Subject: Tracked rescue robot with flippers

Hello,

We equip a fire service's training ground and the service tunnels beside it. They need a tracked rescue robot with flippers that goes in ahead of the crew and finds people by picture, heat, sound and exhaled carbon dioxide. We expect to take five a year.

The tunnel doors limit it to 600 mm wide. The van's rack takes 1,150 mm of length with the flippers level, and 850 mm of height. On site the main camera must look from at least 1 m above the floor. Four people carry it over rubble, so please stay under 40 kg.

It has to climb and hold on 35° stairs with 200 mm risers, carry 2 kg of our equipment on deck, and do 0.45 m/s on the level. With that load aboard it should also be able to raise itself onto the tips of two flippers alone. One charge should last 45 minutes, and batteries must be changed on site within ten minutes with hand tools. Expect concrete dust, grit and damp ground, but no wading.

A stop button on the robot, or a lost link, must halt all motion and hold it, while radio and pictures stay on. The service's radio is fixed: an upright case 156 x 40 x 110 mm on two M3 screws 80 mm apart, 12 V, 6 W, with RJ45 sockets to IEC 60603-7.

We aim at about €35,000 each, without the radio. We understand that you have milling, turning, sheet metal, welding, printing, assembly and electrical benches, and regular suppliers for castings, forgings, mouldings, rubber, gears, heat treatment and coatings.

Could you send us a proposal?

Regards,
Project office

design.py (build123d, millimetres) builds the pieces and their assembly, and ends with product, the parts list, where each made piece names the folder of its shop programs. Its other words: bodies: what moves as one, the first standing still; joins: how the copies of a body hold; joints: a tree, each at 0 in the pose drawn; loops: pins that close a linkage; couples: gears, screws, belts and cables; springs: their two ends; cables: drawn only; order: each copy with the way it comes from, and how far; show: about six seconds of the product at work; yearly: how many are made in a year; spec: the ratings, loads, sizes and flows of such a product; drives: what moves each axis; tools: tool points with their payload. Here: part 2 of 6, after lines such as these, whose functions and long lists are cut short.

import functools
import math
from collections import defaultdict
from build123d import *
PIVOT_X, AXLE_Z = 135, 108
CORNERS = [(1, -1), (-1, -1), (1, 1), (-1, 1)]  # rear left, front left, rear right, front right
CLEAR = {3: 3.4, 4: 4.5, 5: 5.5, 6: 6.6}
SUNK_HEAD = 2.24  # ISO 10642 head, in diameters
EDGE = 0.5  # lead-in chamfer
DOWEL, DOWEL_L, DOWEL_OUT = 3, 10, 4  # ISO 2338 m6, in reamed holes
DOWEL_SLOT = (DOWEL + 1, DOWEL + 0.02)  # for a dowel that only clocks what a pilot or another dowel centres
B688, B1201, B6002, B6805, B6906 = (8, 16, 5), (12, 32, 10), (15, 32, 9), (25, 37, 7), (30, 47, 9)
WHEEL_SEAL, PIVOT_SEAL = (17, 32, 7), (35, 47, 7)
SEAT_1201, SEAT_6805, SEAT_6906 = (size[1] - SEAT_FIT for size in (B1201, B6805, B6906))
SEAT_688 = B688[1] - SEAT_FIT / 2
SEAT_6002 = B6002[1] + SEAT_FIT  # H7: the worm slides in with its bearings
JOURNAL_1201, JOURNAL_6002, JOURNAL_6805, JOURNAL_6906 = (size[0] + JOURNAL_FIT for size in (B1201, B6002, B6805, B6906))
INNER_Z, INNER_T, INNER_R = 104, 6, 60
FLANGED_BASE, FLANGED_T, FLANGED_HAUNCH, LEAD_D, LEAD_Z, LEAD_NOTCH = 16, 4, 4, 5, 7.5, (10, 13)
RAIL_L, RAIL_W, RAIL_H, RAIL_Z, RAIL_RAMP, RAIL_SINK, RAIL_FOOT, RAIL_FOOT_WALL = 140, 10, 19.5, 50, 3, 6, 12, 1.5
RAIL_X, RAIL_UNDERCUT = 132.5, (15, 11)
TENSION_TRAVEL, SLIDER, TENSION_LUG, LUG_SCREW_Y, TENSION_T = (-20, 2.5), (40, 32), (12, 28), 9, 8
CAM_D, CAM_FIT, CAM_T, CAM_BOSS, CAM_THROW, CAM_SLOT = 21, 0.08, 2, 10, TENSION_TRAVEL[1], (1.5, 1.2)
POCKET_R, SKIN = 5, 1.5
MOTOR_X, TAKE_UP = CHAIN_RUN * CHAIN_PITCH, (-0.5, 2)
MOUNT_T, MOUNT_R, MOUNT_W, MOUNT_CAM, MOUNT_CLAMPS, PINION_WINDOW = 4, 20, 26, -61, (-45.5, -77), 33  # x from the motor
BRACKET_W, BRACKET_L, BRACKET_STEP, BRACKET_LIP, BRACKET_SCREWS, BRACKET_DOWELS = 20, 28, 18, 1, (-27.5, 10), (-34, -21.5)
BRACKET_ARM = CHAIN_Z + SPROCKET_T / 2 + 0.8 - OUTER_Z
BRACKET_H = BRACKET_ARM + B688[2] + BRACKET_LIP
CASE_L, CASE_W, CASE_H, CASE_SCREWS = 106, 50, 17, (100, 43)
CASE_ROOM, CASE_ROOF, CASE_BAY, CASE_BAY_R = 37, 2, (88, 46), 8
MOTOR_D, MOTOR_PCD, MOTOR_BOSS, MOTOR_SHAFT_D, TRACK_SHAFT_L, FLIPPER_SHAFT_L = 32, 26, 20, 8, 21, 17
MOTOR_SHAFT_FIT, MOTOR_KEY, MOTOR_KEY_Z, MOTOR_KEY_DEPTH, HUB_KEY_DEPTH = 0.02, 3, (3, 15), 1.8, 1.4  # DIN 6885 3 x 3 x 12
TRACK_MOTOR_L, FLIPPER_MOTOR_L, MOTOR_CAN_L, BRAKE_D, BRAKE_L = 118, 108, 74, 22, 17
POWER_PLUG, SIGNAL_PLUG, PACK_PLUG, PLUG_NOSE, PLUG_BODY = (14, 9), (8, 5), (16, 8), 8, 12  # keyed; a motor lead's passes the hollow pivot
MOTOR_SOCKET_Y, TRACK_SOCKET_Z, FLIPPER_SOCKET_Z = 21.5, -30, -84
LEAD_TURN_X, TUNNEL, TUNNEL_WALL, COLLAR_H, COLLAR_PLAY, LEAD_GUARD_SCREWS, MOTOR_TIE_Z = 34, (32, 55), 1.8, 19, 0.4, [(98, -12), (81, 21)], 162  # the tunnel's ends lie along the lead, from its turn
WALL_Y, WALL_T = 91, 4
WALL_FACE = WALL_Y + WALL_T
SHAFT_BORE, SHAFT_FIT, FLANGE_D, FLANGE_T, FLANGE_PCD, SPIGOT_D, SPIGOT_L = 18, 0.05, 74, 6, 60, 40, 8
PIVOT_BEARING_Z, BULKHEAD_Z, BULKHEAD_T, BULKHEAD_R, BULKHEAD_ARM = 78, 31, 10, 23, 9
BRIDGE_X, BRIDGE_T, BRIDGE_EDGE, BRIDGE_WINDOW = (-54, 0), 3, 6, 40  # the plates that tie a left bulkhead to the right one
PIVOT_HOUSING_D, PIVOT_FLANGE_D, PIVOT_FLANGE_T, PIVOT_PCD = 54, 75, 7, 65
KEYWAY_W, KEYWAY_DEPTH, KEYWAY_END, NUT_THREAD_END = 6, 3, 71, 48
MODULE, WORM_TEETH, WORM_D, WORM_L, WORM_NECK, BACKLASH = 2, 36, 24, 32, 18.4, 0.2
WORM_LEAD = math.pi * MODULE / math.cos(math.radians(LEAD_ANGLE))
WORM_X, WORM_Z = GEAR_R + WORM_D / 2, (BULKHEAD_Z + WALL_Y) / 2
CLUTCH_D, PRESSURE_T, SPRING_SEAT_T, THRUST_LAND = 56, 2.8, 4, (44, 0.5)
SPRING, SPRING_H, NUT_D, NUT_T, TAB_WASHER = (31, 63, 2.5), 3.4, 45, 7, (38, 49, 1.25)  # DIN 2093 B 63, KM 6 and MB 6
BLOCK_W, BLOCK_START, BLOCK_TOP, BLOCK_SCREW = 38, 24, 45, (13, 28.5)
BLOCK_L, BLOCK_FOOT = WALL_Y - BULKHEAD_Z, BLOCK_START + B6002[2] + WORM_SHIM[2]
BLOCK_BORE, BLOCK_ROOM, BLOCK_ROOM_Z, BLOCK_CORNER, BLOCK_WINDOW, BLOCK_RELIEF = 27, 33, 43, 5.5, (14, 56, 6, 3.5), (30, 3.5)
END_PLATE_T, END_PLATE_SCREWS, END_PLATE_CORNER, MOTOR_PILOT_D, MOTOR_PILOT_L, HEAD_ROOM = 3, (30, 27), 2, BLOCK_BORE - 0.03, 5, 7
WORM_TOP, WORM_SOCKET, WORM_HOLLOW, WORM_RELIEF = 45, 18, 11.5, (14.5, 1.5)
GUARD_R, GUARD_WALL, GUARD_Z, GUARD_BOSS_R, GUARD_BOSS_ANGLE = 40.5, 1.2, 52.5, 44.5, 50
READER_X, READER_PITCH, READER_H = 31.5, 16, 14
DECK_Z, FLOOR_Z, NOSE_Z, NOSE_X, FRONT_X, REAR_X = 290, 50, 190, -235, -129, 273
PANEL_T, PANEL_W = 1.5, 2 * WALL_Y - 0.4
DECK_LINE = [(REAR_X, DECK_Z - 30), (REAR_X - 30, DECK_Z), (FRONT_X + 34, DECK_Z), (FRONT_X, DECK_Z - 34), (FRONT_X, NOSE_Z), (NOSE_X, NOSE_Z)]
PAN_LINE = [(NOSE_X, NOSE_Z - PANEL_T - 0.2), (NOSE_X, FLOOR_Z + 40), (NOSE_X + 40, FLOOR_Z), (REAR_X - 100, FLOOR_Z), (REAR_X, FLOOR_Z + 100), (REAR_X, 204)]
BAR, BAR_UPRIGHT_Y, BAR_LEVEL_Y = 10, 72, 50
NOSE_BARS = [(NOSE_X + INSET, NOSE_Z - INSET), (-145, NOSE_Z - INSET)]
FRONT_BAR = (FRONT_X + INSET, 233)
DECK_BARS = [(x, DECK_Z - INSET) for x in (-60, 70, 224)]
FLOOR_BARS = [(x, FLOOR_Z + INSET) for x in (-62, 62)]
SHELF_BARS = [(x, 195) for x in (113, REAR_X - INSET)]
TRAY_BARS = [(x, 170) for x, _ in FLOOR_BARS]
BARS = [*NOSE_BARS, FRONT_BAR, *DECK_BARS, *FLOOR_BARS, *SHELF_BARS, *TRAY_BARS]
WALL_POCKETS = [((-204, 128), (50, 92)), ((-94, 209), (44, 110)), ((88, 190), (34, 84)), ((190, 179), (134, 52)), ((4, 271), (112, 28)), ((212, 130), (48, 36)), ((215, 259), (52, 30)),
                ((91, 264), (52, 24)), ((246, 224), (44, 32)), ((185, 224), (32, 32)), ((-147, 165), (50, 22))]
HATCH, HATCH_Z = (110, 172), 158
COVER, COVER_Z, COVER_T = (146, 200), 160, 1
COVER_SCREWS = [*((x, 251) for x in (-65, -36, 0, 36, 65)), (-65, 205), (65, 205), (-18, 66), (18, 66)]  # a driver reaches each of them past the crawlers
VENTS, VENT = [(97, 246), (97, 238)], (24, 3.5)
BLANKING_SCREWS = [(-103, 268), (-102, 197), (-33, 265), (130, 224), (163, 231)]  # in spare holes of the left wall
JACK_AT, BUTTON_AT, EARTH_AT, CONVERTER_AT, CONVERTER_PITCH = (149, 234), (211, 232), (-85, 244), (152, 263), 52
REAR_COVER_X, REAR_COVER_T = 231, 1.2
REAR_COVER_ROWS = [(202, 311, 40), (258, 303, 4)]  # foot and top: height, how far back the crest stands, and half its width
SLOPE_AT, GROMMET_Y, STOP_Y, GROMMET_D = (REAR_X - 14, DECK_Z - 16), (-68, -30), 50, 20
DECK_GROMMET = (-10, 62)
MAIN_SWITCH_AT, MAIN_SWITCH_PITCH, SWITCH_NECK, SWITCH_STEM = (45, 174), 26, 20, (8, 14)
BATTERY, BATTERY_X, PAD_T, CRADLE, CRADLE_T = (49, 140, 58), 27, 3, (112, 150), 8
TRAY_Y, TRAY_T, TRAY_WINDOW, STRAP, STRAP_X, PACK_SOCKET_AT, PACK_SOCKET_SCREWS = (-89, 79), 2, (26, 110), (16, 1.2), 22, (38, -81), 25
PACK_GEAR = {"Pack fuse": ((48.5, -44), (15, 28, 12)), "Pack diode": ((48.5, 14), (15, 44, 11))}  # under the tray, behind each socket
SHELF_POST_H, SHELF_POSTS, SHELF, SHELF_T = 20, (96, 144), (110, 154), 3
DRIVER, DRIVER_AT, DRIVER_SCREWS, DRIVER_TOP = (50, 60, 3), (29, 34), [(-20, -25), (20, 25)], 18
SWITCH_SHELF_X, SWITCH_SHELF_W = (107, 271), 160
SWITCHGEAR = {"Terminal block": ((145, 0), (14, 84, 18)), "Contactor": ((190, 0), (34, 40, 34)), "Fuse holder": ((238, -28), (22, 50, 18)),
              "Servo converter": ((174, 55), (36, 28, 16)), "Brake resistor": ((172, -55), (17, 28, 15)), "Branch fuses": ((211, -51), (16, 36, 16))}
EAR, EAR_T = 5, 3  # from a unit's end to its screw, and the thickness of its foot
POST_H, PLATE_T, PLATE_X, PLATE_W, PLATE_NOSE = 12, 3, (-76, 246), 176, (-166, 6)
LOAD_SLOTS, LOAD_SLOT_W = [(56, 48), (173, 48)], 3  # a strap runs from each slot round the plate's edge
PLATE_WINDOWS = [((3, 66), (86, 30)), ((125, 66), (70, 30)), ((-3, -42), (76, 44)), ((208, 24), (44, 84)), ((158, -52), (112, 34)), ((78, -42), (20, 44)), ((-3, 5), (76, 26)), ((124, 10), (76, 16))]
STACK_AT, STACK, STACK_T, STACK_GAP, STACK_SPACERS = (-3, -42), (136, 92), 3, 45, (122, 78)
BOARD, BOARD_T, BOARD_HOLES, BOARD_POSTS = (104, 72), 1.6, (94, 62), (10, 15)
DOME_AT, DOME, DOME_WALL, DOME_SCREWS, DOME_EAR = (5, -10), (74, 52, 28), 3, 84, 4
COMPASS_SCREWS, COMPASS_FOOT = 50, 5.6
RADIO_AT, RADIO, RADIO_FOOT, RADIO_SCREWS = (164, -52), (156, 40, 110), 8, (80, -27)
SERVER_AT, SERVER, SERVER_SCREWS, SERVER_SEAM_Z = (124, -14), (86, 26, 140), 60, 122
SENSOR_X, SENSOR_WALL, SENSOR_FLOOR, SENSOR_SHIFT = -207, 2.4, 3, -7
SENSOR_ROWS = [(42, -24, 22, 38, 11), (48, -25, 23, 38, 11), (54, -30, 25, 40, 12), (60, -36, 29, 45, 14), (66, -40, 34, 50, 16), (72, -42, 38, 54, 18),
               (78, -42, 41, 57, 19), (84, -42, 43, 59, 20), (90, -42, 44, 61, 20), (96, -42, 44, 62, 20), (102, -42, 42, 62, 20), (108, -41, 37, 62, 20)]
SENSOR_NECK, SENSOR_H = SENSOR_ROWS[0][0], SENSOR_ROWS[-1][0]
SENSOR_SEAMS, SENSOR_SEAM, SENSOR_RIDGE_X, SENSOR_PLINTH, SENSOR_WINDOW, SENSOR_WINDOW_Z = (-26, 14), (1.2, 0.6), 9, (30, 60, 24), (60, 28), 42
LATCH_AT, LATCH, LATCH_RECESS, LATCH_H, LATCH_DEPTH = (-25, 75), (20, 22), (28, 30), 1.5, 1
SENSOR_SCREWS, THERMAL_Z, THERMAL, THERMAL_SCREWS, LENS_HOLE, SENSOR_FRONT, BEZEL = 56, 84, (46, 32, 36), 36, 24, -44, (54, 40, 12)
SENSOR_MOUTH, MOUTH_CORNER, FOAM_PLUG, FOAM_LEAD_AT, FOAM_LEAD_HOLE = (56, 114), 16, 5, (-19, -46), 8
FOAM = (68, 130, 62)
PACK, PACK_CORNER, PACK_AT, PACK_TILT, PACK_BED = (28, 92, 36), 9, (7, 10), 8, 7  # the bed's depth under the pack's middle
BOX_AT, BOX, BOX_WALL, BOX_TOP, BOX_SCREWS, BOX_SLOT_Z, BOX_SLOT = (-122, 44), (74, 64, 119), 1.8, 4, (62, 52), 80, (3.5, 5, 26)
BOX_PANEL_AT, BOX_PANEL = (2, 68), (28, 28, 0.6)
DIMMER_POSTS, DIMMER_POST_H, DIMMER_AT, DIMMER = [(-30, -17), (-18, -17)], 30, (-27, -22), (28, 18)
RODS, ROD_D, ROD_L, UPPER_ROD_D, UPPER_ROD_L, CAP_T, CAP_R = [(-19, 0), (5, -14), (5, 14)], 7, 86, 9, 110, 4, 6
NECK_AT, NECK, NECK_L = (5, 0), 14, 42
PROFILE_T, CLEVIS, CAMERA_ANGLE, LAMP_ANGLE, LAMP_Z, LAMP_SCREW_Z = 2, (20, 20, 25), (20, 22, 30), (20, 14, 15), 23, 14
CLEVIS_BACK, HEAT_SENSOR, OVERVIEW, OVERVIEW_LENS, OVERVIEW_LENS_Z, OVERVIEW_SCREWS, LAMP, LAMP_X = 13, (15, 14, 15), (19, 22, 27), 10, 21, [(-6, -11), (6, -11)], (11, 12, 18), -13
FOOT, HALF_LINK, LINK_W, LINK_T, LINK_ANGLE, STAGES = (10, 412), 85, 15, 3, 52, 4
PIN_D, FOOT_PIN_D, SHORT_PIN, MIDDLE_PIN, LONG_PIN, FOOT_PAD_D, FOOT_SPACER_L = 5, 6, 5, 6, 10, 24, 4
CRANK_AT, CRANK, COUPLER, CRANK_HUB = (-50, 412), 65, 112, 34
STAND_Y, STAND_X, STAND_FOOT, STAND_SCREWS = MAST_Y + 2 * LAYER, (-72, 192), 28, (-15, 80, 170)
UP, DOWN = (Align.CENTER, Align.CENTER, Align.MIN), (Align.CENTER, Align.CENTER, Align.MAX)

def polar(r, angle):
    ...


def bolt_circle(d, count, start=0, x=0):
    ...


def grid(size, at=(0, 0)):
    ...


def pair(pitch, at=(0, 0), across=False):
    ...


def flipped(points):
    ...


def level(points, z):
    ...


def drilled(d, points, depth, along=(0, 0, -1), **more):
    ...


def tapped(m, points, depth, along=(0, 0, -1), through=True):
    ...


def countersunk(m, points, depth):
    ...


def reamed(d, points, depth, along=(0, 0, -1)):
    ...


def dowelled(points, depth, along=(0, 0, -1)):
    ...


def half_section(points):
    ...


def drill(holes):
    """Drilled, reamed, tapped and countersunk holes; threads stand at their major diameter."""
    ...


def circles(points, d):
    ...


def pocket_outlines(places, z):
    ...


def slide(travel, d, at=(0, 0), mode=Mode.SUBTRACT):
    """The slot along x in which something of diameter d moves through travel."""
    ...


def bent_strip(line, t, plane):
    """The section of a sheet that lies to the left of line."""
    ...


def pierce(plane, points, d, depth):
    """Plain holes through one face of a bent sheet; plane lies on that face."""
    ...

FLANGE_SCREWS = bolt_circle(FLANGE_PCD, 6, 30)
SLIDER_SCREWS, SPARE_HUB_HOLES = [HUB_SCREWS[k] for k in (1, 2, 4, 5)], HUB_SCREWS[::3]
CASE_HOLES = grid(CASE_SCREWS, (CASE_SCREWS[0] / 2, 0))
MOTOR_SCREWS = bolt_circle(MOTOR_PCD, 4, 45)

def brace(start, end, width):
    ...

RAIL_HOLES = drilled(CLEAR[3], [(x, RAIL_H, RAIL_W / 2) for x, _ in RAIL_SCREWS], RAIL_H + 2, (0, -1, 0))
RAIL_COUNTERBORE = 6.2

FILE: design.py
def make_slide_rail():
    end = [(RAIL_L / 2 - RAIL_UNDERCUT[0], 0), (RAIL_L / 2, RAIL_UNDERCUT[1]), (RAIL_L / 2, RAIL_H)]
    with BuildPart() as rail:
        with BuildSketch() as side:
            Polygon(*end, *((-x, y) for x, y in end[::-1]), align=None)
            chamfer(side.vertices().group_by(Axis.Y)[-1], RAIL_RAMP)
        extrude(amount=RAIL_W)
        drill(RAIL_HOLES)
        with Locations(*[Plane(hole["at"], z_dir=hole["along"]) for hole in RAIL_HOLES]):
            Cylinder(RAIL_COUNTERBORE / 2, RAIL_SINK, align=UP, mode=Mode.SUBTRACT)
    return rail.part


SLIDER_HOLES = drilled(CLEAR[3], level(SLIDER_SCREWS, TENSION_T), TENSION_T + 2) + tapped(4, [(SLIDER[0] / 2, 0, TENSION_T / 2)], 14, (-1, 0, 0), False)
LUG_HOLES = drilled(CLEAR[3], level(pair(2 * LUG_SCREW_Y, across=True), TENSION_T), TENSION_T + 2) + drilled(CLEAR[4], [(TENSION_LUG[0] / 2, 0, TENSION_T / 2)], TENSION_LUG[0] + 2, (-1, 0, 0))


def tension_block(size, holes):
    with BuildPart() as block:
        with BuildSketch():
            RectangleRounded(*size, 2)
        extrude(amount=TENSION_T)
        drill(holes)
    return block.part


def make_tension_slider():
    return tension_block(SLIDER, SLIDER_HOLES)


def make_tension_lug():
    return tension_block(TENSION_LUG, LUG_HOLES)


BRACKET_BOLTS, BRACKET_PINS = pair(BRACKET_SCREWS[1], (BRACKET_SCREWS[0], 0), across=True), [(x, 0) for x in BRACKET_DOWELS]
MOUNT_HOLES = [*tapped(4, [(x, 0, MOUNT_T) for x in MOUNT_CLAMPS], MOUNT_T), *drilled(CLEAR[3], level(MOTOR_SCREWS, MOUNT_T), MOUNT_T + 2),
               *drilled(CLEAR[4], level(BRACKET_BOLTS, 0), MOUNT_T + 2, (0, 0, 1), countersink=round(SUNK_HEAD * 4, 2))]
MOUNT_BORE = MOTOR_BOSS + 0.03


def make_motor_mount():
    """It carries the track motor and the pinion bracket, and slides on the outer plate to take up the chain."""
    with BuildPart() as mount:
        with BuildSketch():
            with Locations((MOUNT_CLAMPS[1] - 5, 0)):
                RectangleRounded(-MOUNT_CLAMPS[1], MOUNT_W, 8, align=(Align.MIN, Align.CENTER))
            Circle(MOUNT_R)
            circles([(0, 0)], MOUNT_BORE)
            circles(BRACKET_PINS[1:], DOWEL)
            with Locations(BRACKET_PINS[0]):
                SlotOverall(*DOWEL_SLOT, mode=Mode.SUBTRACT)
        extrude(amount=MOUNT_T)
        with Locations((MOUNT_CAM, 0, MOUNT_T)):
            Cylinder(CAM_D / 2, CAM_T + 0.1, align=DOWN, mode=Mode.SUBTRACT)
        drill(MOUNT_HOLES)
    return mount.part


BRACKET_HOLES, BRACKET_DOWEL_HOLES = tapped(4, level(BRACKET_BOLTS, 0), 9.5, (0, 0, 1), False), dowelled(level(BRACKET_PINS, 0), DOWEL_L - MOUNT_T + 1, (0, 0, 1))
BRACKET_BORE = B688[1] - 2


def make_pinion_bracket():
    """It stands between the chain's runs and holds the motor shaft's end; its bearing takes 78% of the chain's pull."""
    with BuildPart() as bracket:
        with BuildSketch():
            slide((-BRACKET_L, 0), BRACKET_W, mode=Mode.ADD)
            circles([(0, 0)], BRACKET_BORE)
        extrude(amount=BRACKET_H)
        with Locations((-BRACKET_STEP, 0, 0)):
            Box(2 * BRACKET_L, BRACKET_W, BRACKET_ARM, align=(Align.MIN, Align.CENTER, Align.MIN), mode=Mode.SUBTRACT)
        with Locations((0, 0, BRACKET_ARM)):
            Cylinder(SEAT_688 / 2, B688[2], align=UP, mode=Mode.SUBTRACT)
            Cone(SEAT_688 / 2 + 0.3, SEAT_688 / 2, 0.3, align=UP, mode=Mode.SUBTRACT)
        drill(BRACKET_HOLES + BRACKET_DOWEL_HOLES)
    return bracket.part


TAPPING_PILOT, BOSS_D, BOSS_H = 2.4, 8, 11
LEAD_WAY = Location((LEAD_TURN_X, 0), math.degrees(math.atan2(MOTOR_SOCKET_Y, MOTOR_X - LEAD_TURN_X)))


def make_lead_guard():
    """Its tunnel holds the track motor's lead down in the inner plate's pocket, 9 from the wheel. Its collar carries the motor by the tail while the outer plate is off."""
    bore, way = BRAKE_D + COLLAR_PLAY, LEAD_D + 0.2
    tunnel = LEAD_WAY * Pos(sum(TUNNEL) / 2, 0)
    with BuildPart() as guard:
        with BuildSketch():
            slide(TAKE_UP, bore + 2 * TUNNEL_WALL, (MOTOR_X, 0), Mode.ADD)
        extrude(amount=COLLAR_H)
        with BuildSketch():
            with Locations(tunnel):
                RectangleRounded(TUNNEL[1] - TUNNEL[0], way + 2 * TUNNEL_WALL, 1)
            brace(LEAD_GUARD_SCREWS[1], (MOTOR_X, 0), BOSS_D - 2)
        extrude(amount=way + TUNNEL_WALL)
        with Locations(*LEAD_GUARD_SCREWS):
            Cylinder(BOSS_D / 2, BOSS_H - 2, align=UP)
            Cylinder(TAPPING_PILOT / 2, COLLAR_H, align=UP, mode=Mode.SUBTRACT)
        with BuildSketch():
            slide(TAKE_UP, bore, (MOTOR_X, 0), Mode.ADD)
        extrude(amount=COLLAR_H, mode=Mode.SUBTRACT)
        chamfer(guard.faces().sort_by(Axis.Z)[-1].inner_wires()[0].edges(), EDGE)
        with Locations(tunnel):
            Box(TUNNEL[1], way, way, align=UP, mode=Mode.SUBTRACT)
    return guard.part


CASE_RUN = MOTOR_X + TAKE_UP[1]


def make_chain_cover():
    with BuildPart() as cover:
        with BuildSketch():
            slide((0, CASE_L), CASE_W, mode=Mode.ADD)
            circles(CASE_HOLES, CLEAR[3])
        extrude(amount=CASE_H)
        chamfer(cover.faces().sort_by(Axis.Z)[-1].outer_wire().edges(), EDGE)
        with BuildSketch():
            slide((0, CASE_RUN), CASE_ROOM, mode=Mode.ADD)
            with Locations((CASE_SCREWS[0] / 2, 0)):
                RectangleRounded(*CASE_BAY, CASE_BAY_R)  # room for the slack run
        extrude(amount=CASE_H - CASE_ROOF, mode=Mode.SUBTRACT)
    return cover.part


# ---------------------------------------------------------------- flipper pivot
SHAFT_END, SHAFT_SHOULDER = BULKHEAD_Z - B6805[2] - 1, PIVOT_BEARING_Z + B6906[2]
SHAFT_R = (B6906[0] - SHAFT_FIT) / 2
SHAFT_PROFILE = [(SHAFT_BORE / 2 + 1, SHAFT_END), (JOURNAL_6805 / 2 - EDGE, SHAFT_END), (JOURNAL_6805 / 2, SHAFT_END + EDGE), (JOURNAL_6805 / 2, BULKHEAD_Z), (B6906[0] / 2 - 1, BULKHEAD_Z), (B6906[0] / 2, BULKHEAD_Z + 1),
                 (B6906[0] / 2, NUT_THREAD_END + 1.5), (SHAFT_R, NUT_THREAD_END + 2), (SHAFT_R, PIVOT_BEARING_Z - 1), (JOURNAL_6906 / 2, PIVOT_BEARING_Z - 0.5), (JOURNAL_6906 / 2, SHAFT_SHOULDER), (PIVOT_SEAL[0] / 2 - 1, SHAFT_SHOULDER), (PIVOT_SEAL[0] / 2, SHAFT_SHOULDER + 1.7),
                 (PIVOT_SEAL[0] / 2, INNER_Z - FLANGE_T), (FLANGE_D / 2 - EDGE, INNER_Z - FLANGE_T), (FLANGE_D / 2, INNER_Z - FLANGE_T + EDGE), (FLANGE_D / 2, INNER_Z - EDGE), (FLANGE_D / 2 - EDGE, INNER_Z),
                 ((SPIGOT_D - SHAFT_FIT) / 2, INNER_Z), ((SPIGOT_D - SHAFT_FIT) / 2, INNER_Z + SPIGOT_L - EDGE), ((SPIGOT_D - SHAFT_FIT) / 2 - EDGE, INNER_Z + SPIGOT_L),
                 (SHAFT_BORE / 2 + 2, INNER_Z + SPIGOT_L), (SHAFT_BORE / 2, INNER_Z + SPIGOT_L - 2), (SHAFT_BORE / 2, SHAFT_END + 1)]
SHAFT_HOLES = tapped(6, level(FLANGE_SCREWS, INNER_Z), FLANGE_T)
KEYWAY_FLOOR = B6906[0] / 2 - KEYWAY_DEPTH + 0.6


def make_pivot_shaft():
    with BuildPart() as shaft:
        revolve(half_section(SHAFT_PROFILE), Axis.Z)
        drill(SHAFT_HOLES)
        for side in (-1, 1):
            with BuildSketch(Plane.YZ.offset(side * KEYWAY_FLOOR)):
                with Locations((0, (KEYWAY_END + SHAFT_END) / 2)):
                    SlotOverall(KEYWAY_END - SHAFT_END, KEYWAY_W, rotation=90)
            extrude(amount=side * KEYWAY_DEPTH, mode=Mode.SUBTRACT)
    return shaft.part


PIVOT_SCREWS = bolt_circle(PIVOT_PCD, 4, 45)
READER_SCREWS = pair(READER_PITCH, (READER_X, 0), across=True)
SEAL_FACE, PIVOT_FLANGE_Z = WALL_FACE + 1, WALL_Y - PIVOT_FLANGE_T
PIVOT_HOUSING_PROFILE = [(SEAT_6906 / 2 + EDGE, PIVOT_BEARING_Z), (PIVOT_HOUSING_D / 2 - EDGE, PIVOT_BEARING_Z), (PIVOT_HOUSING_D / 2, PIVOT_BEARING_Z + EDGE), (PIVOT_HOUSING_D / 2, PIVOT_FLANGE_Z),
                         (PIVOT_FLANGE_D / 2 - EDGE, PIVOT_FLANGE_Z), (PIVOT_FLANGE_D / 2, PIVOT_FLANGE_Z + EDGE), (PIVOT_FLANGE_D / 2, WALL_Y - EDGE), (PIVOT_FLANGE_D / 2 - EDGE, WALL_Y),
                         ((PIVOT_HOUSING_D - 0.1) / 2, WALL_Y), ((PIVOT_HOUSING_D - 0.1) / 2, SEAL_FACE - EDGE), ((PIVOT_HOUSING_D - 0.1) / 2 - EDGE, SEAL_FACE), (PIVOT_SEAL[1] / 2 + EDGE, SEAL_FACE),
                         (PIVOT_SEAL[1] / 2, SEAL_FACE - EDGE), (PIVOT_SEAL[1] / 2, SEAL_FACE - PIVOT_SEAL[2]), (B6906[1] / 2 - 2, SEAL_FACE - PIVOT_SEAL[2]), (B6906[1] / 2 - 2, SHAFT_SHOULDER),
                         (SEAT_6906 / 2, SHAFT_SHOULDER), (SEAT_6906 / 2, PIVOT_BEARING_Z + EDGE)]
PIVOT_HOUSING_HOLES = tapped(4, level(PIVOT_SCREWS, WALL_Y), PIVOT_FLANGE_T) + tapped(3, level(READER_SCREWS, WALL_Y), PIVOT_FLANGE_T)


def make_pivot_housing():
    with BuildPart() as housing:
        revolve(half_section(PIVOT_HOUSING_PROFILE), Axis.Z)
        drill(PIVOT_HOUSING_HOLES)
    return housing.part


def make_pressure_disc():
    """Ground flat. Its two tongues bear in the shaft's keyways with 120 MPa at 42 N m, and 215 when the limiter slips."""
    with BuildPart() as disc:
        with BuildSketch():
            Circle(CLUTCH_D / 2)
            circles([(0, 0)], B6906[0] + 0.2)
            with PolarLocations(KEYWAY_FLOOR + 0.15, 2):
                Rectangle(KEYWAY_DEPTH + 1, KEYWAY_W - 0.2, align=(Align.MIN, Align.CENTER))
        extrude(amount=PRESSURE_T)
    return disc.part


SEAT_BORE, SEAT_D = B6906[0] + 0.3, SPRING[1] + 1
SPRING_SEAT_PROFILE = [(SEAT_BORE / 2, SPRING_SEAT_T), (THRUST_LAND[0] / 2, SPRING_SEAT_T), (THRUST_LAND[0] / 2 + THRUST_LAND[1], SPRING_SEAT_T - THRUST_LAND[1]), (SEAT_D / 2, SPRING_SEAT_T - THRUST_LAND[1]),
                       (SEAT_D / 2, 0), (SEAT_BORE / 2, 0)]


def make_spring_seat():
    """Its land brings the force from the spring's rim in to the middle of the lining."""
    with BuildPart() as seat:
        revolve(half_section(SPRING_SEAT_PROFILE), Axis.Z)
    return seat.part


WORM_TIP, WORM_ROOT, WORM_FOOT = WORM_D / 2 + MODULE, WORM_D / 2 - 1.25 * MODULE, BLOCK_START + B6002[2]
WORM_GAP = WORM_LEAD / 2 - 2.5 * MODULE * math.tan(math.radians(20))  # at the root

WORM_PROFILE = [(0, -WORM_FOOT), (JOURNAL_6002 / 2 - EDGE, -WORM_FOOT), (JOURNAL_6002 / 2, EDGE - WORM_FOOT), (JOURNAL_6002 / 2, -BLOCK_START), (WORM_NECK / 2, -BLOCK_START), (WORM_NECK / 2, -WORM_L / 2),
                (WORM_TIP, 3 - WORM_L / 2), (WORM_TIP, WORM_L / 2 - 3), (WORM_NECK / 2, WORM_L / 2), (WORM_NECK / 2, BLOCK_START), (JOURNAL_6002 / 2, BLOCK_START), (JOURNAL_6002 / 2, WORM_FOOT + 1),
                (B6002[0] / 2 - 0.2, WORM_FOOT + 2), (B6002[0] / 2 - 0.2, WORM_TOP - EDGE), (B6002[0] / 2 - 0.2 - EDGE, WORM_TOP), (0, WORM_TOP)]
WORM_KEYWAY = MOTOR_SHAFT_D / 2 + HUB_KEY_DEPTH


def make_worm():
    """One start, right-hand; a gap's middle lies on x. It slides on the motor's key (61 MPa at 3.5 N m), so that its own bearings take all of the thrust."""
    flare = (WORM_TIP + 0.5 - WORM_ROOT) * math.tan(math.radians(20))
    gap = Face(Wire.make_polygon([(WORM_ROOT, 0, -WORM_GAP / 2), (WORM_TIP + 0.5, 0, -WORM_GAP / 2 - flare), (WORM_TIP + 0.5, 0, WORM_GAP / 2 + flare), (WORM_ROOT, 0, WORM_GAP / 2)]))
    turn = Solid.sweep(gap, Wire([Edge.make_helix(WORM_LEAD, WORM_LEAD, WORM_D / 2)]), is_frenet=True)
    with BuildPart() as worm:
        revolve(half_section(WORM_PROFILE), Axis.Z)
        for k in range(-3, 3):
            add(Pos(0, 0, k * WORM_LEAD) * turn, mode=Mode.SUBTRACT)
        with Locations((0, 0, BLOCK_START), (0, 0, -BLOCK_START - WORM_RELIEF[1])):  # run-outs for the grinding wheel
            add(ring(WORM_RELIEF[0], WORM_NECK, WORM_RELIEF[1]), mode=Mode.SUBTRACT)
        drill(drilled(MOTOR_SHAFT_D, [(0, 0, WORM_TOP)], WORM_SOCKET, countersink=MOTOR_SHAFT_D + 2 * EDGE))
        drill(drilled(WORM_HOLLOW, [(0, 0, -WORM_FOOT)], WORM_FOOT + WORM_TOP - WORM_SOCKET, (0, 0, 1)))  # the broach runs out into it
        with Locations((0, 0, WORM_TOP)):
            Box(WORM_KEYWAY, MOTOR_KEY, WORM_SOCKET + 1, align=(Align.MIN, Align.CENTER, Align.MAX), mode=Mode.SUBTRACT)
    return worm.part


BLOCK_BOLTS, BLOCK_PINS, END_SCREWS = grid((2 * BLOCK_SCREW[0], 2 * BLOCK_SCREW[1])), pair(2 * BLOCK_SCREW[1], across=True), grid(END_PLATE_SCREWS)
BLOCK_DOWEL_HOLES = [hole for s in (-1, 1) for hole in dowelled([(x, s * BLOCK_L / 2, z) for x, z in BLOCK_PINS], 7, (0, -s, 0))]
BLOCK_HOLES = [*(hole for s in (-1, 1) for hole in tapped(4, [(x, s * BLOCK_L / 2, z) for x, z in BLOCK_BOLTS], 9, (0, -s, 0), False)),
               *tapped(3, level(END_SCREWS, BLOCK_TOP), 6, through=False), *tapped(3, level(END_SCREWS, -BLOCK_FOOT), 6, (0, 0, 1), False)]
BLOCK_SIDES = [((s * (BLOCK_W + BLOCK_L) / 2, z), (BLOCK_L, height)) for s in (-1, 1) for z, height in ((0, 2 * BLOCK_START), (BLOCK_FOOT + BLOCK_START, 2 * BLOCK_START))]


def make_worm_housing():
    """Both of the worm's bearings lie in one bore; dowels set it from the wall, and the bulkhead from it. z runs along the worm, x toward the wheel."""
    front = Plane.YZ.offset(BLOCK_W / 2)
    with BuildPart() as housing:
        with Locations((0, 0, -BLOCK_FOOT)):
            Box(BLOCK_W, BLOCK_L, BLOCK_FOOT + BLOCK_TOP, align=UP)
            Cylinder(SEAT_6002 / 2, BLOCK_FOOT + WORM_FOOT, align=UP, mode=Mode.SUBTRACT)
            Cone(SEAT_6002 / 2 + EDGE, SEAT_6002 / 2, EDGE, align=UP, mode=Mode.SUBTRACT)
        Cylinder(BLOCK_BORE / 2, BLOCK_TOP, align=UP, mode=Mode.SUBTRACT)
        with Locations((0, 0, BLOCK_ROOM_Z)):  # room for the heads of the motor's screws
            Cylinder(BLOCK_ROOM / 2, BLOCK_TOP, align=UP, mode=Mode.SUBTRACT)
        with BuildSketch(front):
            for at, size in BLOCK_SIDES:
                with Locations(at):
                    RectangleRounded(*size, BLOCK_CORNER)
        extrude(amount=-BLOCK_W, mode=Mode.SUBTRACT)
        with BuildSketch(front):  # room for the limiter's spring
            Rectangle(BLOCK_L, BLOCK_RELIEF[0])
        extrude(amount=-BLOCK_RELIEF[1], mode=Mode.SUBTRACT)
        with BuildSketch(front):  # the wheel's way to the worm
            RectangleRounded(*BLOCK_WINDOW[:2], BLOCK_WINDOW[3])
        extrude(amount=-BLOCK_WINDOW[2], mode=Mode.SUBTRACT)
        drill(BLOCK_HOLES + BLOCK_DOWEL_HOLES)
    return housing.part


def end_plate(bore):
    with BuildPart() as plate:
        with BuildSketch():
            RectangleRounded(BLOCK_W, BLOCK_W, END_PLATE_CORNER)
            circles([(0, 0)], bore)
            circles(END_SCREWS, CLEAR[3])
        extrude(amount=END_PLATE_T)
    return plate.part


def make_motor_plate():
    """Its bore takes the gearhead's boss, and its pilot centres it on the worm."""
    with BuildPart() as plate:
        add(end_plate(MOUNT_BORE))
        Cylinder(MOTOR_PILOT_D / 2, MOTOR_PILOT_L, align=DOWN)
        chamfer(plate.edges().sort_by(Axis.Z)[0], 0.3)
        Hole(MOUNT_BORE / 2)
        with Locations(*MOTOR_SCREWS):
            Hole(CLEAR[3] / 2)
            Cylinder(HEAD_ROOM / 2, MOTOR_PILOT_L, align=DOWN, mode=Mode.SUBTRACT)
    return plate.part


def make_worm_cap():
    return end_plate(BLOCK_BORE)


BLOCK_SCREWS, BLOCK_DOWELS = ([(x - WORM_X, y) for x, y in points] for points in (BLOCK_BOLTS, BLOCK_PINS))
BULKHEAD_BORE, BULKHEAD_TOP = B6805[1] - 4, BLOCK_SCREW[1] + BULKHEAD_ARM / 2
BULKHEAD_HOLES = [hole for s in (-1, 1) for x in BRIDGE_X for hole in tapped(5, [(x, s * BULKHEAD_TOP, -BULKHEAD_T / 2)], BULKHEAD_ARM, (0, -s, 0), through=x < -BULKHEAD_R)]


def make_bulkhead():
    with BuildPart() as bulkhead:
        with BuildSketch():
            Circle(BULKHEAD_R)
            for s in (-1, 1):
                knee = BLOCK_SCREW[0] - WORM_X, s * BLOCK_SCREW[1]
                slide((-2 * BLOCK_SCREW[0], 0), BULKHEAD_ARM, knee, Mode.ADD)
                haunch = [(knee[0], BULKHEAD_TOP), (knee[0], BULKHEAD_TOP - BULKHEAD_ARM), (0, BULKHEAD_ARM), (BRIDGE_EDGE, BULKHEAD_ARM), (BRIDGE_EDGE, BULKHEAD_TOP)]
                Polygon(*[(x, s * y) for x, y in haunch][::s], align=None)
            circles([(0, 0)], BULKHEAD_BORE)
            circles(BLOCK_SCREWS, CLEAR[4])
            circles(BLOCK_DOWELS[:1], DOWEL)
            circles(BLOCK_DOWELS[1:], DOWEL - 0.2)
        extrude(amount=-BULKHEAD_T)
        with BuildSketch():
            with Locations(BLOCK_DOWELS[1]):
                SlotOverall(*DOWEL_SLOT, rotation=90)
        extrude(amount=-DOWEL_OUT - 1, mode=Mode.SUBTRACT)
        Cylinder(SEAT_6805 / 2, B6805[2], align=DOWN, mode=Mode.SUBTRACT)
        Cone(SEAT_6805 / 2, SEAT_6805 / 2 + EDGE, EDGE, align=DOWN, mode=Mode.SUBTRACT)
        drill(BULKHEAD_HOLES)
    return bulkhead.part


BRIDGE_SCREWS = grid((BRIDGE_X[1] - BRIDGE_X[0], 2 * BULKHEAD_Z - BULKHEAD_T))


def make_bulkhead_tie():
    """One above and one below a pair of bulkheads: with the worm housings they make a beam from wall to wall, which takes the crawlers' overhung moments."""
    with BuildPart() as tie:
        with BuildSketch():
            RectangleRounded(BRIDGE_X[1] - BRIDGE_X[0] + 2 * BRIDGE_EDGE, 2 * (BULKHEAD_Z - 0.2), 3)
            circles([(0, 0)], BRIDGE_WINDOW)
            circles(BRIDGE_SCREWS, CLEAR[5])
        extrude(amount=BRIDGE_T)
    return tie.part


GUARD_SCREWS = [polar(GUARD_BOSS_R, s * GUARD_BOSS_ANGLE) for s in (-1, 1)]


def make_gear_guard():
    """A cup over the worm wheel, closed by the wall and the worm housing: it keeps the grease off the drivers and the packs."""
    depth, mouth = WALL_Y - GUARD_Z, BLOCK_W / 2 + 0.3 - WORM_X
    with BuildPart() as guard:
        for bore, height in ((SPRING[1] + 2.4, GUARD_WALL), (2 * GUARD_R, depth)):  # the floor, then the wall
            with BuildSketch() as section:
                Circle(GUARD_R + GUARD_WALL)
                with Locations(*GUARD_SCREWS):
                    Circle(BOSS_D / 2 - 0.5)
                circles([(0, 0)], bore)
                with Locations((mouth, 0)):
                    Rectangle(BLOCK_W, 2 * GUARD_R, align=(Align.MAX, Align.CENTER), mode=Mode.SUBTRACT)
                fillet(section.vertices().group_by(Axis.X)[0], 0.5)
            extrude(amount=height)
        with Locations(*level(GUARD_SCREWS, depth)):
            Cylinder(TAPPING_PILOT / 2, BOSS_H, align=DOWN, mode=Mode.SUBTRACT)
        with Locations((GUARD_R, 0, depth)):
            Box(6, 3, PIVOT_FLANGE_T + READER_H / 2 + 1.5, align=DOWN, mode=Mode.SUBTRACT)  # for the encoder's lead
    return guard.part


# ---------------------------------------------------------------- body
WALL_SUNK = [*BARS, *((sx * (PIVOT_X + x), AXLE_Z + z) for sx in (-1, 1) for x, z in PIVOT_SCREWS + BLOCK_SCREWS)]
WALL_DOWELS, WALL_GUARDS = ([(sx * (PIVOT_X + x), AXLE_Z + z) for sx in (-1, 1) for x, z in points] for points in (BLOCK_DOWELS, GUARD_SCREWS))
CONVERTER_SCREWS = pair(CONVERTER_PITCH, CONVERTER_AT)


def wall_holes(hand):
    """hand: 1 for the left wall, which carries the charging socket, the logic switch and the earth stud, -1 for the right."""
    face = lambda points: [(hand * x, z, WALL_T) for x, z in points]
    holes = countersunk(4, face(WALL_SUNK), WALL_T) + tapped(3, face(COVER_SCREWS), WALL_T)
    return holes + (tapped(3, face(BLANKING_SCREWS), WALL_T) + tapped(8, face([JACK_AT]), WALL_T) + tapped(12, face([BUTTON_AT]), WALL_T) + drilled(CLEAR[4], face([EARTH_AT]), WALL_T + 2) if hand > 0 else [])


def wall_pockets(hand):
    return [((hand * x, z), size) for (x, z), size in WALL_POCKETS]


def side_wall(hand):
    turned = lambda points: [(hand * x, z) for x, z in points]
    with BuildPart() as wall:
        with BuildSketch() as outline:
            Polygon(*turned(DECK_LINE + PAN_LINE[1:-1])[::hand], align=None)
            fillet(outline.vertices(), 2 * PANEL_T)
            with Locations((0, HATCH_Z)):
                RectangleRounded(*HATCH, 8, mode=Mode.SUBTRACT)
            circles(pair(2 * PIVOT_X, (0, AXLE_Z)), PIVOT_HOUSING_D)
            circles(turned(CONVERTER_SCREWS) + WALL_GUARDS, CLEAR[3])
            circles(WALL_DOWELS[::2], DOWEL)
            with Locations(*WALL_DOWELS[1::2]):
                SlotOverall(*DOWEL_SLOT, rotation=90, mode=Mode.SUBTRACT)
            with Locations(*turned(VENTS)):
                SlotOverall(*VENT, mode=Mode.SUBTRACT)
        extrude(amount=WALL_T)
        extrude(pocket_outlines(wall_pockets(hand), 0), WALL_T - SKIN, mode=Mode.SUBTRACT)
        drill(wall_holes(hand))
    return wall.part


def make_left_wall():
    return side_wall(1)


def make_right_wall():
    return side_wall(-1)


def make_side_cover():
    with BuildPart() as cover:
        with BuildSketch():
            with Locations((0, COVER_Z)):
                RectangleRounded(*COVER, 2)
            circles(COVER_SCREWS, CLEAR[3])
        extrude(amount=COVER_T)
    return cover.part


BAR_HOLES = [*(hole for s in (-1, 1) for hole in tapped(4, [(0, s * WALL_Y, 0)], 9, (0, -s, 0), False)), *tapped(4, [(0, s * BAR_UPRIGHT_Y, BAR / 2) for s in (-1, 1)], BAR),
             *tapped(4, [(BAR / 2, s * BAR_LEVEL_Y, 0) for s in (-1, 1)], BAR, (-1, 0, 0))]


def make_cross_bar():
    with BuildPart() as bar:
        Box(BAR, 2 * WALL_Y, BAR)
        drill(BAR_HOLES)
    return bar.part


def over_bars(bars):
    return [(x, s * BAR_UPRIGHT_Y) for x, _ in bars for s in (-1, 1)]


def beside_bar(bar):
    return pair(2 * BAR_LEVEL_Y, (0, bar[1]))


SLOPE = Plane((SLOPE_AT[0], 0, SLOPE_AT[1]), x_dir=(0, 1, 0), z_dir=(1, 0, 1))
SENSOR_HOLES = pair(SENSOR_SCREWS, (SENSOR_X, 0), across=True)
SENSOR_LEAD_HOLE = 12
MAIN_SWITCH_SCREWS = pair(MAIN_SWITCH_PITCH, MAIN_SWITCH_AT)


def make_deck():
    with BuildPart() as deck:
        extrude(bent_strip(DECK_LINE, PANEL_T, Plane.XZ), PANEL_W / 2, both=True)
        pierce(Plane.XY.offset(DECK_Z), over_bars(DECK_BARS), CLEAR[4], PANEL_T)
        pierce(Plane.XY.offset(DECK_Z), [DECK_GROMMET], GROMMET_D, PANEL_T)
        pierce(Plane.XY.offset(NOSE_Z), over_bars(NOSE_BARS), CLEAR[4], PANEL_T)
        pierce(Plane.XY.offset(NOSE_Z), SENSOR_HOLES, CLEAR[3], PANEL_T)
        pierce(Plane.XY.offset(NOSE_Z), [(SENSOR_X, 0)], SENSOR_LEAD_HOLE, PANEL_T)
        pierce(Plane.YZ.offset(FRONT_X), beside_bar(FRONT_BAR), CLEAR[4], PANEL_T)
        pierce(SLOPE, [(y, 0) for y in GROMMET_Y], GROMMET_D, PANEL_T)
        pierce(SLOPE, [(STOP_Y, 0)], 16.2, PANEL_T)
    return deck.part


def make_belly_pan():
    with BuildPart() as pan:
        extrude(bent_strip(PAN_LINE, PANEL_T, Plane.XZ), PANEL_W / 2, both=True)
        pierce(Plane.XY.offset(FLOOR_Z), over_bars(FLOOR_BARS) + grid(SHELF_POSTS), CLEAR[4], PANEL_T)
        pierce(Plane.YZ.offset(NOSE_X), beside_bar(NOSE_BARS[0]), CLEAR[4], PANEL_T)
        pierce(Plane.YZ.offset(REAR_X), beside_bar(SHELF_BARS[1]), CLEAR[4], PANEL_T)
        pierce(Plane.YZ.offset(REAR_X), MAIN_SWITCH_SCREWS, CLEAR[3], PANEL_T)
        pierce(Plane.YZ.offset(REAR_X), [MAIN_SWITCH_AT], 16.5, PANEL_T)
    return pan.part


PACK_SOCKETS = pair(2 * PACK_SOCKET_AT[0], (0, PACK_SOCKET_AT[1]))
PACK_SOCKET_HOLES = [p for at in PACK_SOCKETS for p in pair(PACK_SOCKET_SCREWS, at)]


def ears(at, size):
    return pair(size[1] + 2 * EAR, at, across=True)


PACK_GEAR_SCREWS = [(side * x, y) for unit in PACK_GEAR.values() for x, y in ears(*unit) for side in (-1, 1)]
TRAY_HOLES = tapped(3, level(PACK_GEAR_SCREWS, TRAY_T), TRAY_T)


def make_battery_tray():
    with BuildPart() as tray:
        with BuildSketch():
            with Locations((0, sum(TRAY_Y) / 2)):
                RectangleRounded(2 * TRAY_BARS[1][0] + BAR, TRAY_Y[1] - TRAY_Y[0], 3)
            circles(over_bars(TRAY_BARS), CLEAR[4])
            circles(PACK_SOCKET_HOLES, CLEAR[3])
            with Locations(*pair(2 * BATTERY_X)):
                RectangleRounded(*TRAY_WINDOW, 8, mode=Mode.SUBTRACT)
            with Locations(*grid((2 * STRAP_X, BATTERY[1] + 3))):
                RectangleRounded(STRAP[0] + 2, 3, 1, mode=Mode.SUBTRACT)
            with Locations(*PACK_SOCKETS):
                Rectangle(PACK_PLUG[0] + 2.5, PACK_PLUG[1] + 2.5, mode=Mode.SUBTRACT)
        extrude(amount=TRAY_T)
        drill(TRAY_HOLES)
    return tray.part


def rear_hood(wall):
    """Two flaps, and a back that flares out from the hull's corners and toward its foot; wall gives the room inside."""
    side, corner = WALL_FACE + REAR_COVER_T - wall, REAR_X + 1.5 * REAR_COVER_T - wall
    with BuildPart() as hood:
        for (z, crest, half), inward in zip(REAR_COVER_ROWS, (wall, -wall)):
            with BuildSketch(Plane.XY.offset(z + inward)):
                right = [(crest - 2 * wall, half), (corner, side), (REAR_COVER_X - wall, side)]
                Polygon(*flipped(right)[::-1], *right, align=None)
        loft(ruled=True)
    return hood.part


def make_rear_cover():
    """It closes the switchgear's hatch; its flaps are taped to the walls."""
    with BuildPart() as cover:
        add(rear_hood(0))
        add(rear_hood(REAR_COVER_T), mode=Mode.SUBTRACT)
        Box(2 * (REAR_X + 0.3), 2 * WALL_FACE, DECK_Z, align=UP, mode=Mode.SUBTRACT)
    return cover.part


DRIVER_PLACES = [(sx * DRIVER_AT[0], sy * DRIVER_AT[1]) for sx, sy in CORNERS]
DRIVER_SHELF_HOLES = tapped(3, [(x + u, y + v, SHELF_T) for x, y in DRIVER_PLACES for u, v in DRIVER_SCREWS], SHELF_T)


def make_driver_shelf():
    with BuildPart() as shelf:
        with BuildSketch():
            RectangleRounded(*SHELF, 4)
            circles(grid(SHELF_POSTS), CLEAR[4])
            with Locations(*DRIVER_PLACES):
                RectangleRounded(DRIVER[0] - 20, DRIVER[1] - 16, 6, mode=Mode.SUBTRACT)
        extrude(amount=SHELF_T)
        drill(DRIVER_SHELF_HOLES)
    return shelf.part


def make_battery_pad():
    with BuildPart() as pad:
        with BuildSketch():
            RectangleRounded(BATTERY[0] - 1, BATTERY[1] - 4, 4)
        extrude(amount=PAD_T)
    return pad.part


def make_battery_cradle():
    """A comb that guides the packs in from the hatch."""
    with BuildPart() as cradle:
        with BuildSketch():
            with Locations((0, TRAY_Y[1] - 1)):
                RectangleRounded(*CRADLE, 2, align=(Align.CENTER, Align.MAX))
            with Locations(*pair(2 * BATTERY_X, (0, BATTERY[1] / 2 + 3))):
                RectangleRounded(BATTERY[0] + 1, CRADLE[1], 2, align=(Align.CENTER, Align.MAX), mode=Mode.SUBTRACT)
        extrude(amount=CRADLE_T)
    return cradle.part


SWITCH_SHELF_HOLES = tapped(3, [(*p, SHELF_T) for unit in SWITCHGEAR.values() for p in ears(*unit)], SHELF_T)
SWITCH_SHELF_WINDOWS = [((228, 42), (50, 44)), ((125, 0), (14, 124)), ((162, 0), (14, 56)), ((196, 0), (40, 34)), ((243, -28), (40, 46)), ((149, -64), (22, 18)), ((147, 64), (18, 18))]


def make_switch_shelf():
    with BuildPart() as shelf:
        with BuildSketch():
            with Locations((sum(SWITCH_SHELF_X) / 2, 0)):
                RectangleRounded(SWITCH_SHELF_X[1] - SWITCH_SHELF_X[0], SWITCH_SHELF_W, 3)
            circles(over_bars(SHELF_BARS), CLEAR[4])
            for at, size in SWITCH_SHELF_WINDOWS:
                with Locations(at):
                    RectangleRounded(*size, 6, mode=Mode.SUBTRACT)
        extrude(amount=SHELF_T)
        drill(SWITCH_SHELF_HOLES)
    return shelf.part


# ---------------------------------------------------------------- equipment
STAND_HOLES = [(x, STAND_Y + STAND_FOOT - 8) for x in STAND_SCREWS]
RADIO_HOLES = pair(RADIO_SCREWS[0], (RADIO_AT[0], RADIO_AT[1] + RADIO_SCREWS[1]))
SERVER_HOLES, BOX_HOLES = pair(SERVER_SCREWS, SERVER_AT), grid(BOX_SCREWS, BOX_AT)
PLATE_HOLES = [*countersunk(4, level(over_bars(DECK_BARS), 0), PLATE_T), *tapped(3, level(grid(STACK_SPACERS, STACK_AT) + grid(BOARD_HOLES, STACK_AT) + STAND_HOLES + RADIO_HOLES, 0), PLATE_T)]


def make_equipment_plate():
    (front, back), side = PLATE_X, PLATE_W / 2
    with BuildPart() as plate:
        with BuildSketch() as outline:
            Polygon((front, -side), (back, -side), (back, side), (PLATE_NOSE[0], side), PLATE_NOSE, (front, PLATE_NOSE[1]), align=None)
            fillet(outline.vertices(), 3)
            for at, size in [*PLATE_WINDOWS, (BOX_AT, (40, 36))]:
                with Locations(at):
                    RectangleRounded(*size, 6, mode=Mode.SUBTRACT)
            circles(SERVER_HOLES + BOX_HOLES, CLEAR[3])
            with Locations(*LOAD_SLOTS):
                RectangleRounded(STRAP[0] + 2, LOAD_SLOT_W, 1, mode=Mode.SUBTRACT)
        extrude(amount=-PLATE_T)
        drill(PLATE_HOLES)
    return plate.part


def make_lower_stack_plate():
    with BuildPart() as plate:
        with BuildSketch():
            RectangleRounded(*STACK, 2)
            circles(grid(STACK_SPACERS), CLEAR[3])
            circles(grid(BOARD_HOLES), CLEAR[3])
        extrude(amount=STACK_T)
    return plate.part


COMPASS_HOLES = pair(DOME_SCREWS, DOME_AT) + pair(COMPASS_SCREWS, DOME_AT)
COMPASS_LEAD = (DOME_AT[0], DOME_AT[1] + 18)


def make_upper_stack_plate():
    with BuildPart() as plate:
        with BuildSketch():
            RectangleRounded(*STACK, 2)
            circles(grid(STACK_SPACERS), CLEAR[3])
            circles([COMPASS_LEAD], 8)
            circles(COMPASS_HOLES, CLEAR[3])
        extrude(amount=STACK_T)
    return plate.part


def make_controller_board():
    with BuildPart() as board:
        with BuildSketch():
            Rectangle(*BOARD)
            circles(grid(BOARD_HOLES), 3.2)
        extrude(amount=BOARD_T)
    return board.part


def make_compass_cover():
    with BuildPart() as cover:
        with BuildSketch():
            RectangleRounded(*DOME[:2], 8)
        extrude(amount=DOME[2])
        fillet(cover.edges().group_by(Axis.Z)[-1], 5)
        with BuildSketch():
            SlotCenterToCenter(DOME_SCREWS, 10)
            circles(pair(DOME_SCREWS), CLEAR[3])
        extrude(amount=DOME_EAR)
        with BuildSketch():
            RectangleRounded(DOME[0] - 2 * DOME_WALL, DOME[1] - 2 * DOME_WALL, 5)
        extrude(amount=DOME[2] - DOME_WALL, mode=Mode.SUBTRACT)
    return cover.part


@functools.cache
def sensor_body(wall):
    """A rounded neck that swells into the camera's chamber; wall gives the surface so far under the skin."""
    with BuildPart() as solid:
        for k, (z, front, back, half, corner) in enumerate(SENSOR_ROWS):
            below, above = SENSOR_ROWS[max(k - 1, 0)], SENSOR_ROWS[min(k + 1, len(SENSOR_ROWS) - 1)]
            a, b, c = (wall * math.hypot(1, (above[n] - below[n]) / (above[0] - below[0])) for n in (1, 2, 3))
            with BuildSketch(Plane(((front + a + back - b) / 2, 0, z))):
                RectangleRounded(back - b - front - a, 2 * (half - c), corner - wall)
        loft()
        extrude(solid.faces().sort_by(Axis.Z)[0], SENSOR_NECK, dir=(0, 0, -1))
    return solid.part


def sensor_panel(at, size, corner, wall, mode):
    """A rounded rectangle on the housing's back, inside or outside the surface at wall."""
    with BuildPart() as panel:
        with BuildSketch(Plane.YZ):
            with Locations(at):
                RectangleRounded(*size, corner)
        extrude(amount=SENSOR_H)
        add(sensor_body(wall), mode=mode)
    return panel.part


def make_sensor_housing():
    with BuildPart() as seams:
        with Locations(*[(x, 0, SENSOR_H) for x in SENSOR_SEAMS]):
            Box(SENSOR_SEAM[0], FOAM[1], SENSOR_H - SENSOR_WINDOW_Z - SENSOR_WINDOW[1] / 2 - 5, align=DOWN)
        add(sensor_body(SENSOR_SEAM[1]), mode=Mode.SUBTRACT)
    with BuildPart() as room:
        add(sensor_body(SENSOR_WALL))
        split(bisect_by=Plane.XY.offset(SENSOR_FLOOR))
        split(bisect_by=Plane.XY.offset(SENSOR_H - SENSOR_WALL), keep=Keep.BOTTOM)
    with BuildPart() as housing:
        add(sensor_body(0))
        add(seams.part, mode=Mode.SUBTRACT)
        add(sensor_panel(LATCH_AT, LATCH_RECESS, 5, LATCH_DEPTH, Mode.SUBTRACT), mode=Mode.SUBTRACT)
        add(sensor_panel(LATCH_AT, LATCH, 3, -LATCH_H, Mode.INTERSECT))  # latch pad
        with BuildSketch():  # plinth under the plugs
            RectangleRounded(*SENSOR_PLINTH[:2], 3, align=(Align.MIN, Align.CENTER))
        extrude(amount=SENSOR_PLINTH[2])
        with Locations(*pair(2 * SENSOR_ROWS[0][3] - 1, (SENSOR_RIDGE_X, 0), across=True)):
            Cylinder(1.8, SENSOR_ROWS[3][0], align=UP)  # ridges up the neck
        with BuildSketch(Plane.YZ.offset(SENSOR_FRONT)):  # the camera's bezel
            with Locations((0, THERMAL_Z)):
                RectangleRounded(*BEZEL[:2], 5)
        extrude(amount=BEZEL[2])
        add(room.part, mode=Mode.SUBTRACT)
        with Locations(Plane.YZ.offset(SENSOR_FRONT + SENSOR_FLOOR).location * Pos(0, THERMAL_Z)):
            Box(THERMAL[0] + 1, THERMAL[1] + 1, THERMAL[2], align=UP, mode=Mode.SUBTRACT)
        with BuildSketch(Plane((SENSOR_SHIFT, 0, SENSOR_H))):
            RectangleRounded(*SENSOR_MOUTH, MOUTH_CORNER)
        extrude(amount=-FOAM_PLUG, mode=Mode.SUBTRACT)
        with BuildSketch(Plane.YZ):  # window for the camera's plugs
            with Locations((0, SENSOR_WINDOW_Z)):
                RectangleRounded(*SENSOR_WINDOW, 3)
        extrude(amount=SENSOR_H, mode=Mode.SUBTRACT)
        with Locations(*pair(SENSOR_SCREWS, across=True)):
            Cylinder(BOSS_D / 2, BOSS_H, align=UP)
            Cylinder(TAPPING_PILOT / 2, BOSS_H, align=UP, mode=Mode.SUBTRACT)
        Cylinder(SENSOR_LEAD_HOLE / 2, 2 * SENSOR_FLOOR, align=UP, mode=Mode.SUBTRACT)
        pierce(Plane.YZ.offset(SENSOR_FRONT), [(0, THERMAL_Z)], LENS_HOLE, SENSOR_FLOOR)
        pierce(Plane.YZ.offset(SENSOR_FRONT), pair(THERMAL_SCREWS, (0, THERMAL_Z)), CLEAR[3], SENSOR_FLOOR)
    return housing.part


FOAM_CORNER, FOAM_SPIGOT, BED_CORNER = 7, (SENSOR_MOUTH[0] - 0.4, SENSOR_MOUTH[1] - 0.4), PACK_CORNER - 1
PACK_SEAT = Pos(*PACK_AT, FOAM[2] - PACK_BED) * Rot(PACK_TILT, 0, 0)

def make_foam_cap():
    with BuildPart() as cap:
        with BuildSketch():
            RectangleRounded(*FOAM[:2], FOAM_CORNER)
        extrude(amount=FOAM[2])
        chamfer(cap.edges().group_by(Axis.Z)[-1], 2)
        with BuildSketch():
            RectangleRounded(*FOAM_SPIGOT, MOUTH_CORNER)
        extrude(amount=-FOAM_PLUG)
        with BuildSketch(PACK_SEAT):  # the pack's sloping bed
            RectangleRounded(*PACK[:2], BED_CORNER)
        extrude(amount=PACK[2], mode=Mode.SUBTRACT)
        with Locations(FOAM_LEAD_AT):
            Hole(FOAM_LEAD_HOLE / 2)
    return cap.part


GAS_SCREWS, GAS_Z = 30, 70


def make_mast_box():
    with BuildPart() as box:
        with BuildSketch():
            RectangleRounded(*BOX[:2], 3)
        extrude(amount=BOX[2])
        chamfer(box.edges().group_by(Axis.Z)[-1], 1.5)
        Box(BOX[0] - 2 * BOX_WALL, BOX[1] - 2 * BOX_WALL, BOX[2] - BOX_TOP, align=UP, mode=Mode.SUBTRACT)
        with Locations(*grid(BOX_SCREWS)):
            Box(BOSS_D + 1, BOSS_D + 1, BOX[2] - 3, align=UP)
            Cylinder(TAPPING_PILOT / 2, BOSS_H, align=UP, mode=Mode.SUBTRACT)
        with BuildSketch(Plane.XY.offset(48)):  # seam
            RectangleRounded(BOX[0] + 2, BOX[1] + 2, 3)
            RectangleRounded(BOX[0] - 0.6, BOX[1] - 0.6, 2.7, mode=Mode.SUBTRACT)
        extrude(amount=1, mode=Mode.SUBTRACT)
        with Locations((BOX_SCREWS[0] / 2, -BOX[1] / 2, BOX_SLOT_Z)):
            Box(*BOX_SLOT, mode=Mode.SUBTRACT)
        with BuildSketch(Plane.XZ.offset(BOX[1] / 2).location * Pos(BOX_PANEL_AT)):  # sunk panel
            Rectangle(*BOX_PANEL[:2])
        extrude(amount=-BOX_PANEL[2], taper=45, mode=Mode.SUBTRACT)
        pierce(Plane.XY.offset(BOX[2]), RODS, CLEAR[4], BOX_TOP)
        pierce(Plane.XY.offset(BOX[2]), DIMMER_POSTS, CLEAR[3], BOX_TOP)
        pierce(Plane.YZ.offset(-BOX[0] / 2), pair(GAS_SCREWS, (0, GAS_Z)), CLEAR[3], BOX_WALL)
        pierce(Plane.YZ.offset(-BOX[0] / 2), [(y, z) for y in (-6, 0, 6) for z in (GAS_Z - 6, GAS_Z, GAS_Z + 6)], 3, BOX_WALL)  # air for the gas sensor
    return box.part


def tapped_ends(length):
    return tapped(4, [(0, 0, length)], 9, through=False) + tapped(4, [(0, 0, 0)], 9, (0, 0, 1), False)


def rod(d, length):
    with BuildPart() as bar:
        Cylinder(d / 2, length, align=UP)
        drill(tapped_ends(length))
    return bar.part


def make_mast_rod():
    return rod(ROD_D, ROD_L)


def make_upper_mast_rod():
    return rod(UPPER_ROD_D, UPPER_ROD_L)


def make_rod_cap():
    with BuildPart() as cap:
        with BuildSketch():
            Polygon(*RODS, align=None)
            offset(amount=CAP_R)
            circles([*RODS, NECK_AT], CLEAR[4])
        extrude(amount=CAP_T)
    return cap.part


NECK_HOLES = tapped_ends(NECK_L) + tapped(3, [(-NECK / 2, 0, LAMP_SCREW_Z)], NECK, (1, 0, 0))


def make_camera_post():
    with BuildPart() as post:
        Box(NECK, NECK, NECK_L, align=UP)
        drill(NECK_HOLES)
    return post.part


CLEVIS_HOLES = [hole for z, s in ((0, 1), (CLEVIS[2], -1)) for hole in drilled(CLEAR[4], [(0, 0, z)], PROFILE_T + 1, (0, 0, s))]
CAMERA_FRONT = CLEVIS_BACK - CLEVIS[0]
CAMERA_ANGLE_HOLES = [*drilled(CLEAR[4], [(0, 0, 0)], PROFILE_T + 1, (0, 0, 1)), *drilled(OVERVIEW_LENS + 0.5, [(CAMERA_FRONT, 0, OVERVIEW_LENS_Z)], PROFILE_T + 1, (1, 0, 0)),
                      *drilled(CLEAR[3], [(CAMERA_FRONT, y, OVERVIEW_LENS_Z + z) for y, z in OVERVIEW_SCREWS], PROFILE_T + 1, (1, 0, 0))]
LAMP_ANGLE_HOLES = drilled(CLEAR[3], [(LAMP_X, 0, 0)], PROFILE_T + 1) + drilled(CLEAR[3], [(0, 0, LAMP_SCREW_Z - LAMP_Z)], PROFILE_T + 1, (-1, 0, 0))


def make_sensor_clevis():
    """Open to the front and to both sides; the heat sensor hangs in it, and the camera's bracket stands on it."""
    with BuildPart() as clevis:
        with BuildSketch(Plane.XZ):
            with Locations((CLEVIS_BACK, CLEVIS[2] / 2)):
                Rectangle(CLEVIS[0], CLEVIS[2], align=(Align.MAX, Align.CENTER))
            with Locations((CLEVIS_BACK - PROFILE_T, CLEVIS[2] / 2)):
                Rectangle(CLEVIS[0], CLEVIS[2] - 2 * PROFILE_T, align=(Align.MAX, Align.CENTER), mode=Mode.SUBTRACT)
        extrude(amount=CLEVIS[1] / 2, both=True)
        drill(CLEVIS_HOLES)
    return clevis.part


def angle_bracket(size, x, sense, holes):
    """Its corner lies at x; its legs run back and up (sense 1), or forward and down."""
    (foot, width, leg), t = size, PROFILE_T
    with BuildPart() as bracket:
        with BuildSketch(Plane.XZ):
            Polygon(*[(x + sense * u, sense * v) for u, v in ((0, 0), (foot, 0), (foot, t), (t, t), (t, leg), (0, leg))], align=None)
        extrude(amount=width / 2, both=True)
        drill(holes)
    return bracket.part


def make_camera_bracket():
    return angle_bracket(CAMERA_ANGLE, CAMERA_FRONT, 1, CAMERA_ANGLE_HOLES)


def make_lamp_bracket():
    return angle_bracket(LAMP_ANGLE, 0, -1, LAMP_ANGLE_HOLES)


# ---------------------------------------------------------------- scissor mast
def pin_holes(kinds, places):
    """A pin turns in a reamed hole (r) and is screwed into a tapped one (t); capitals are for the foot pins."""
    sizes = {"r": (reamed, PIN_D), "t": (tapped, PIN_D - 1), "R": (reamed, FOOT_PIN_D), "T": (tapped, FOOT_PIN_D - 1)}
    return [hole for (cut, d), x in zip(map(sizes.get, kinds), places) for hole in cut(d, [(x, 0, LINK_T)], LINK_T)]


LINK_PINS = (0, HALF_LINK, 2 * HALF_LINK)
LINK_HOLES = {"Front link": pin_holes("rrr", LINK_PINS), "Back link": pin_holes("ttt", LINK_PINS), "Anchor link": pin_holes("Rrr", LINK_PINS), "Foot link": pin_holes("Trt", LINK_PINS),
              "Top link": pin_holes("rrt", LINK_PINS), "Coupler": pin_holes("rt", (0, COUPLER)), "Crank": pin_holes("t", [CRANK])}
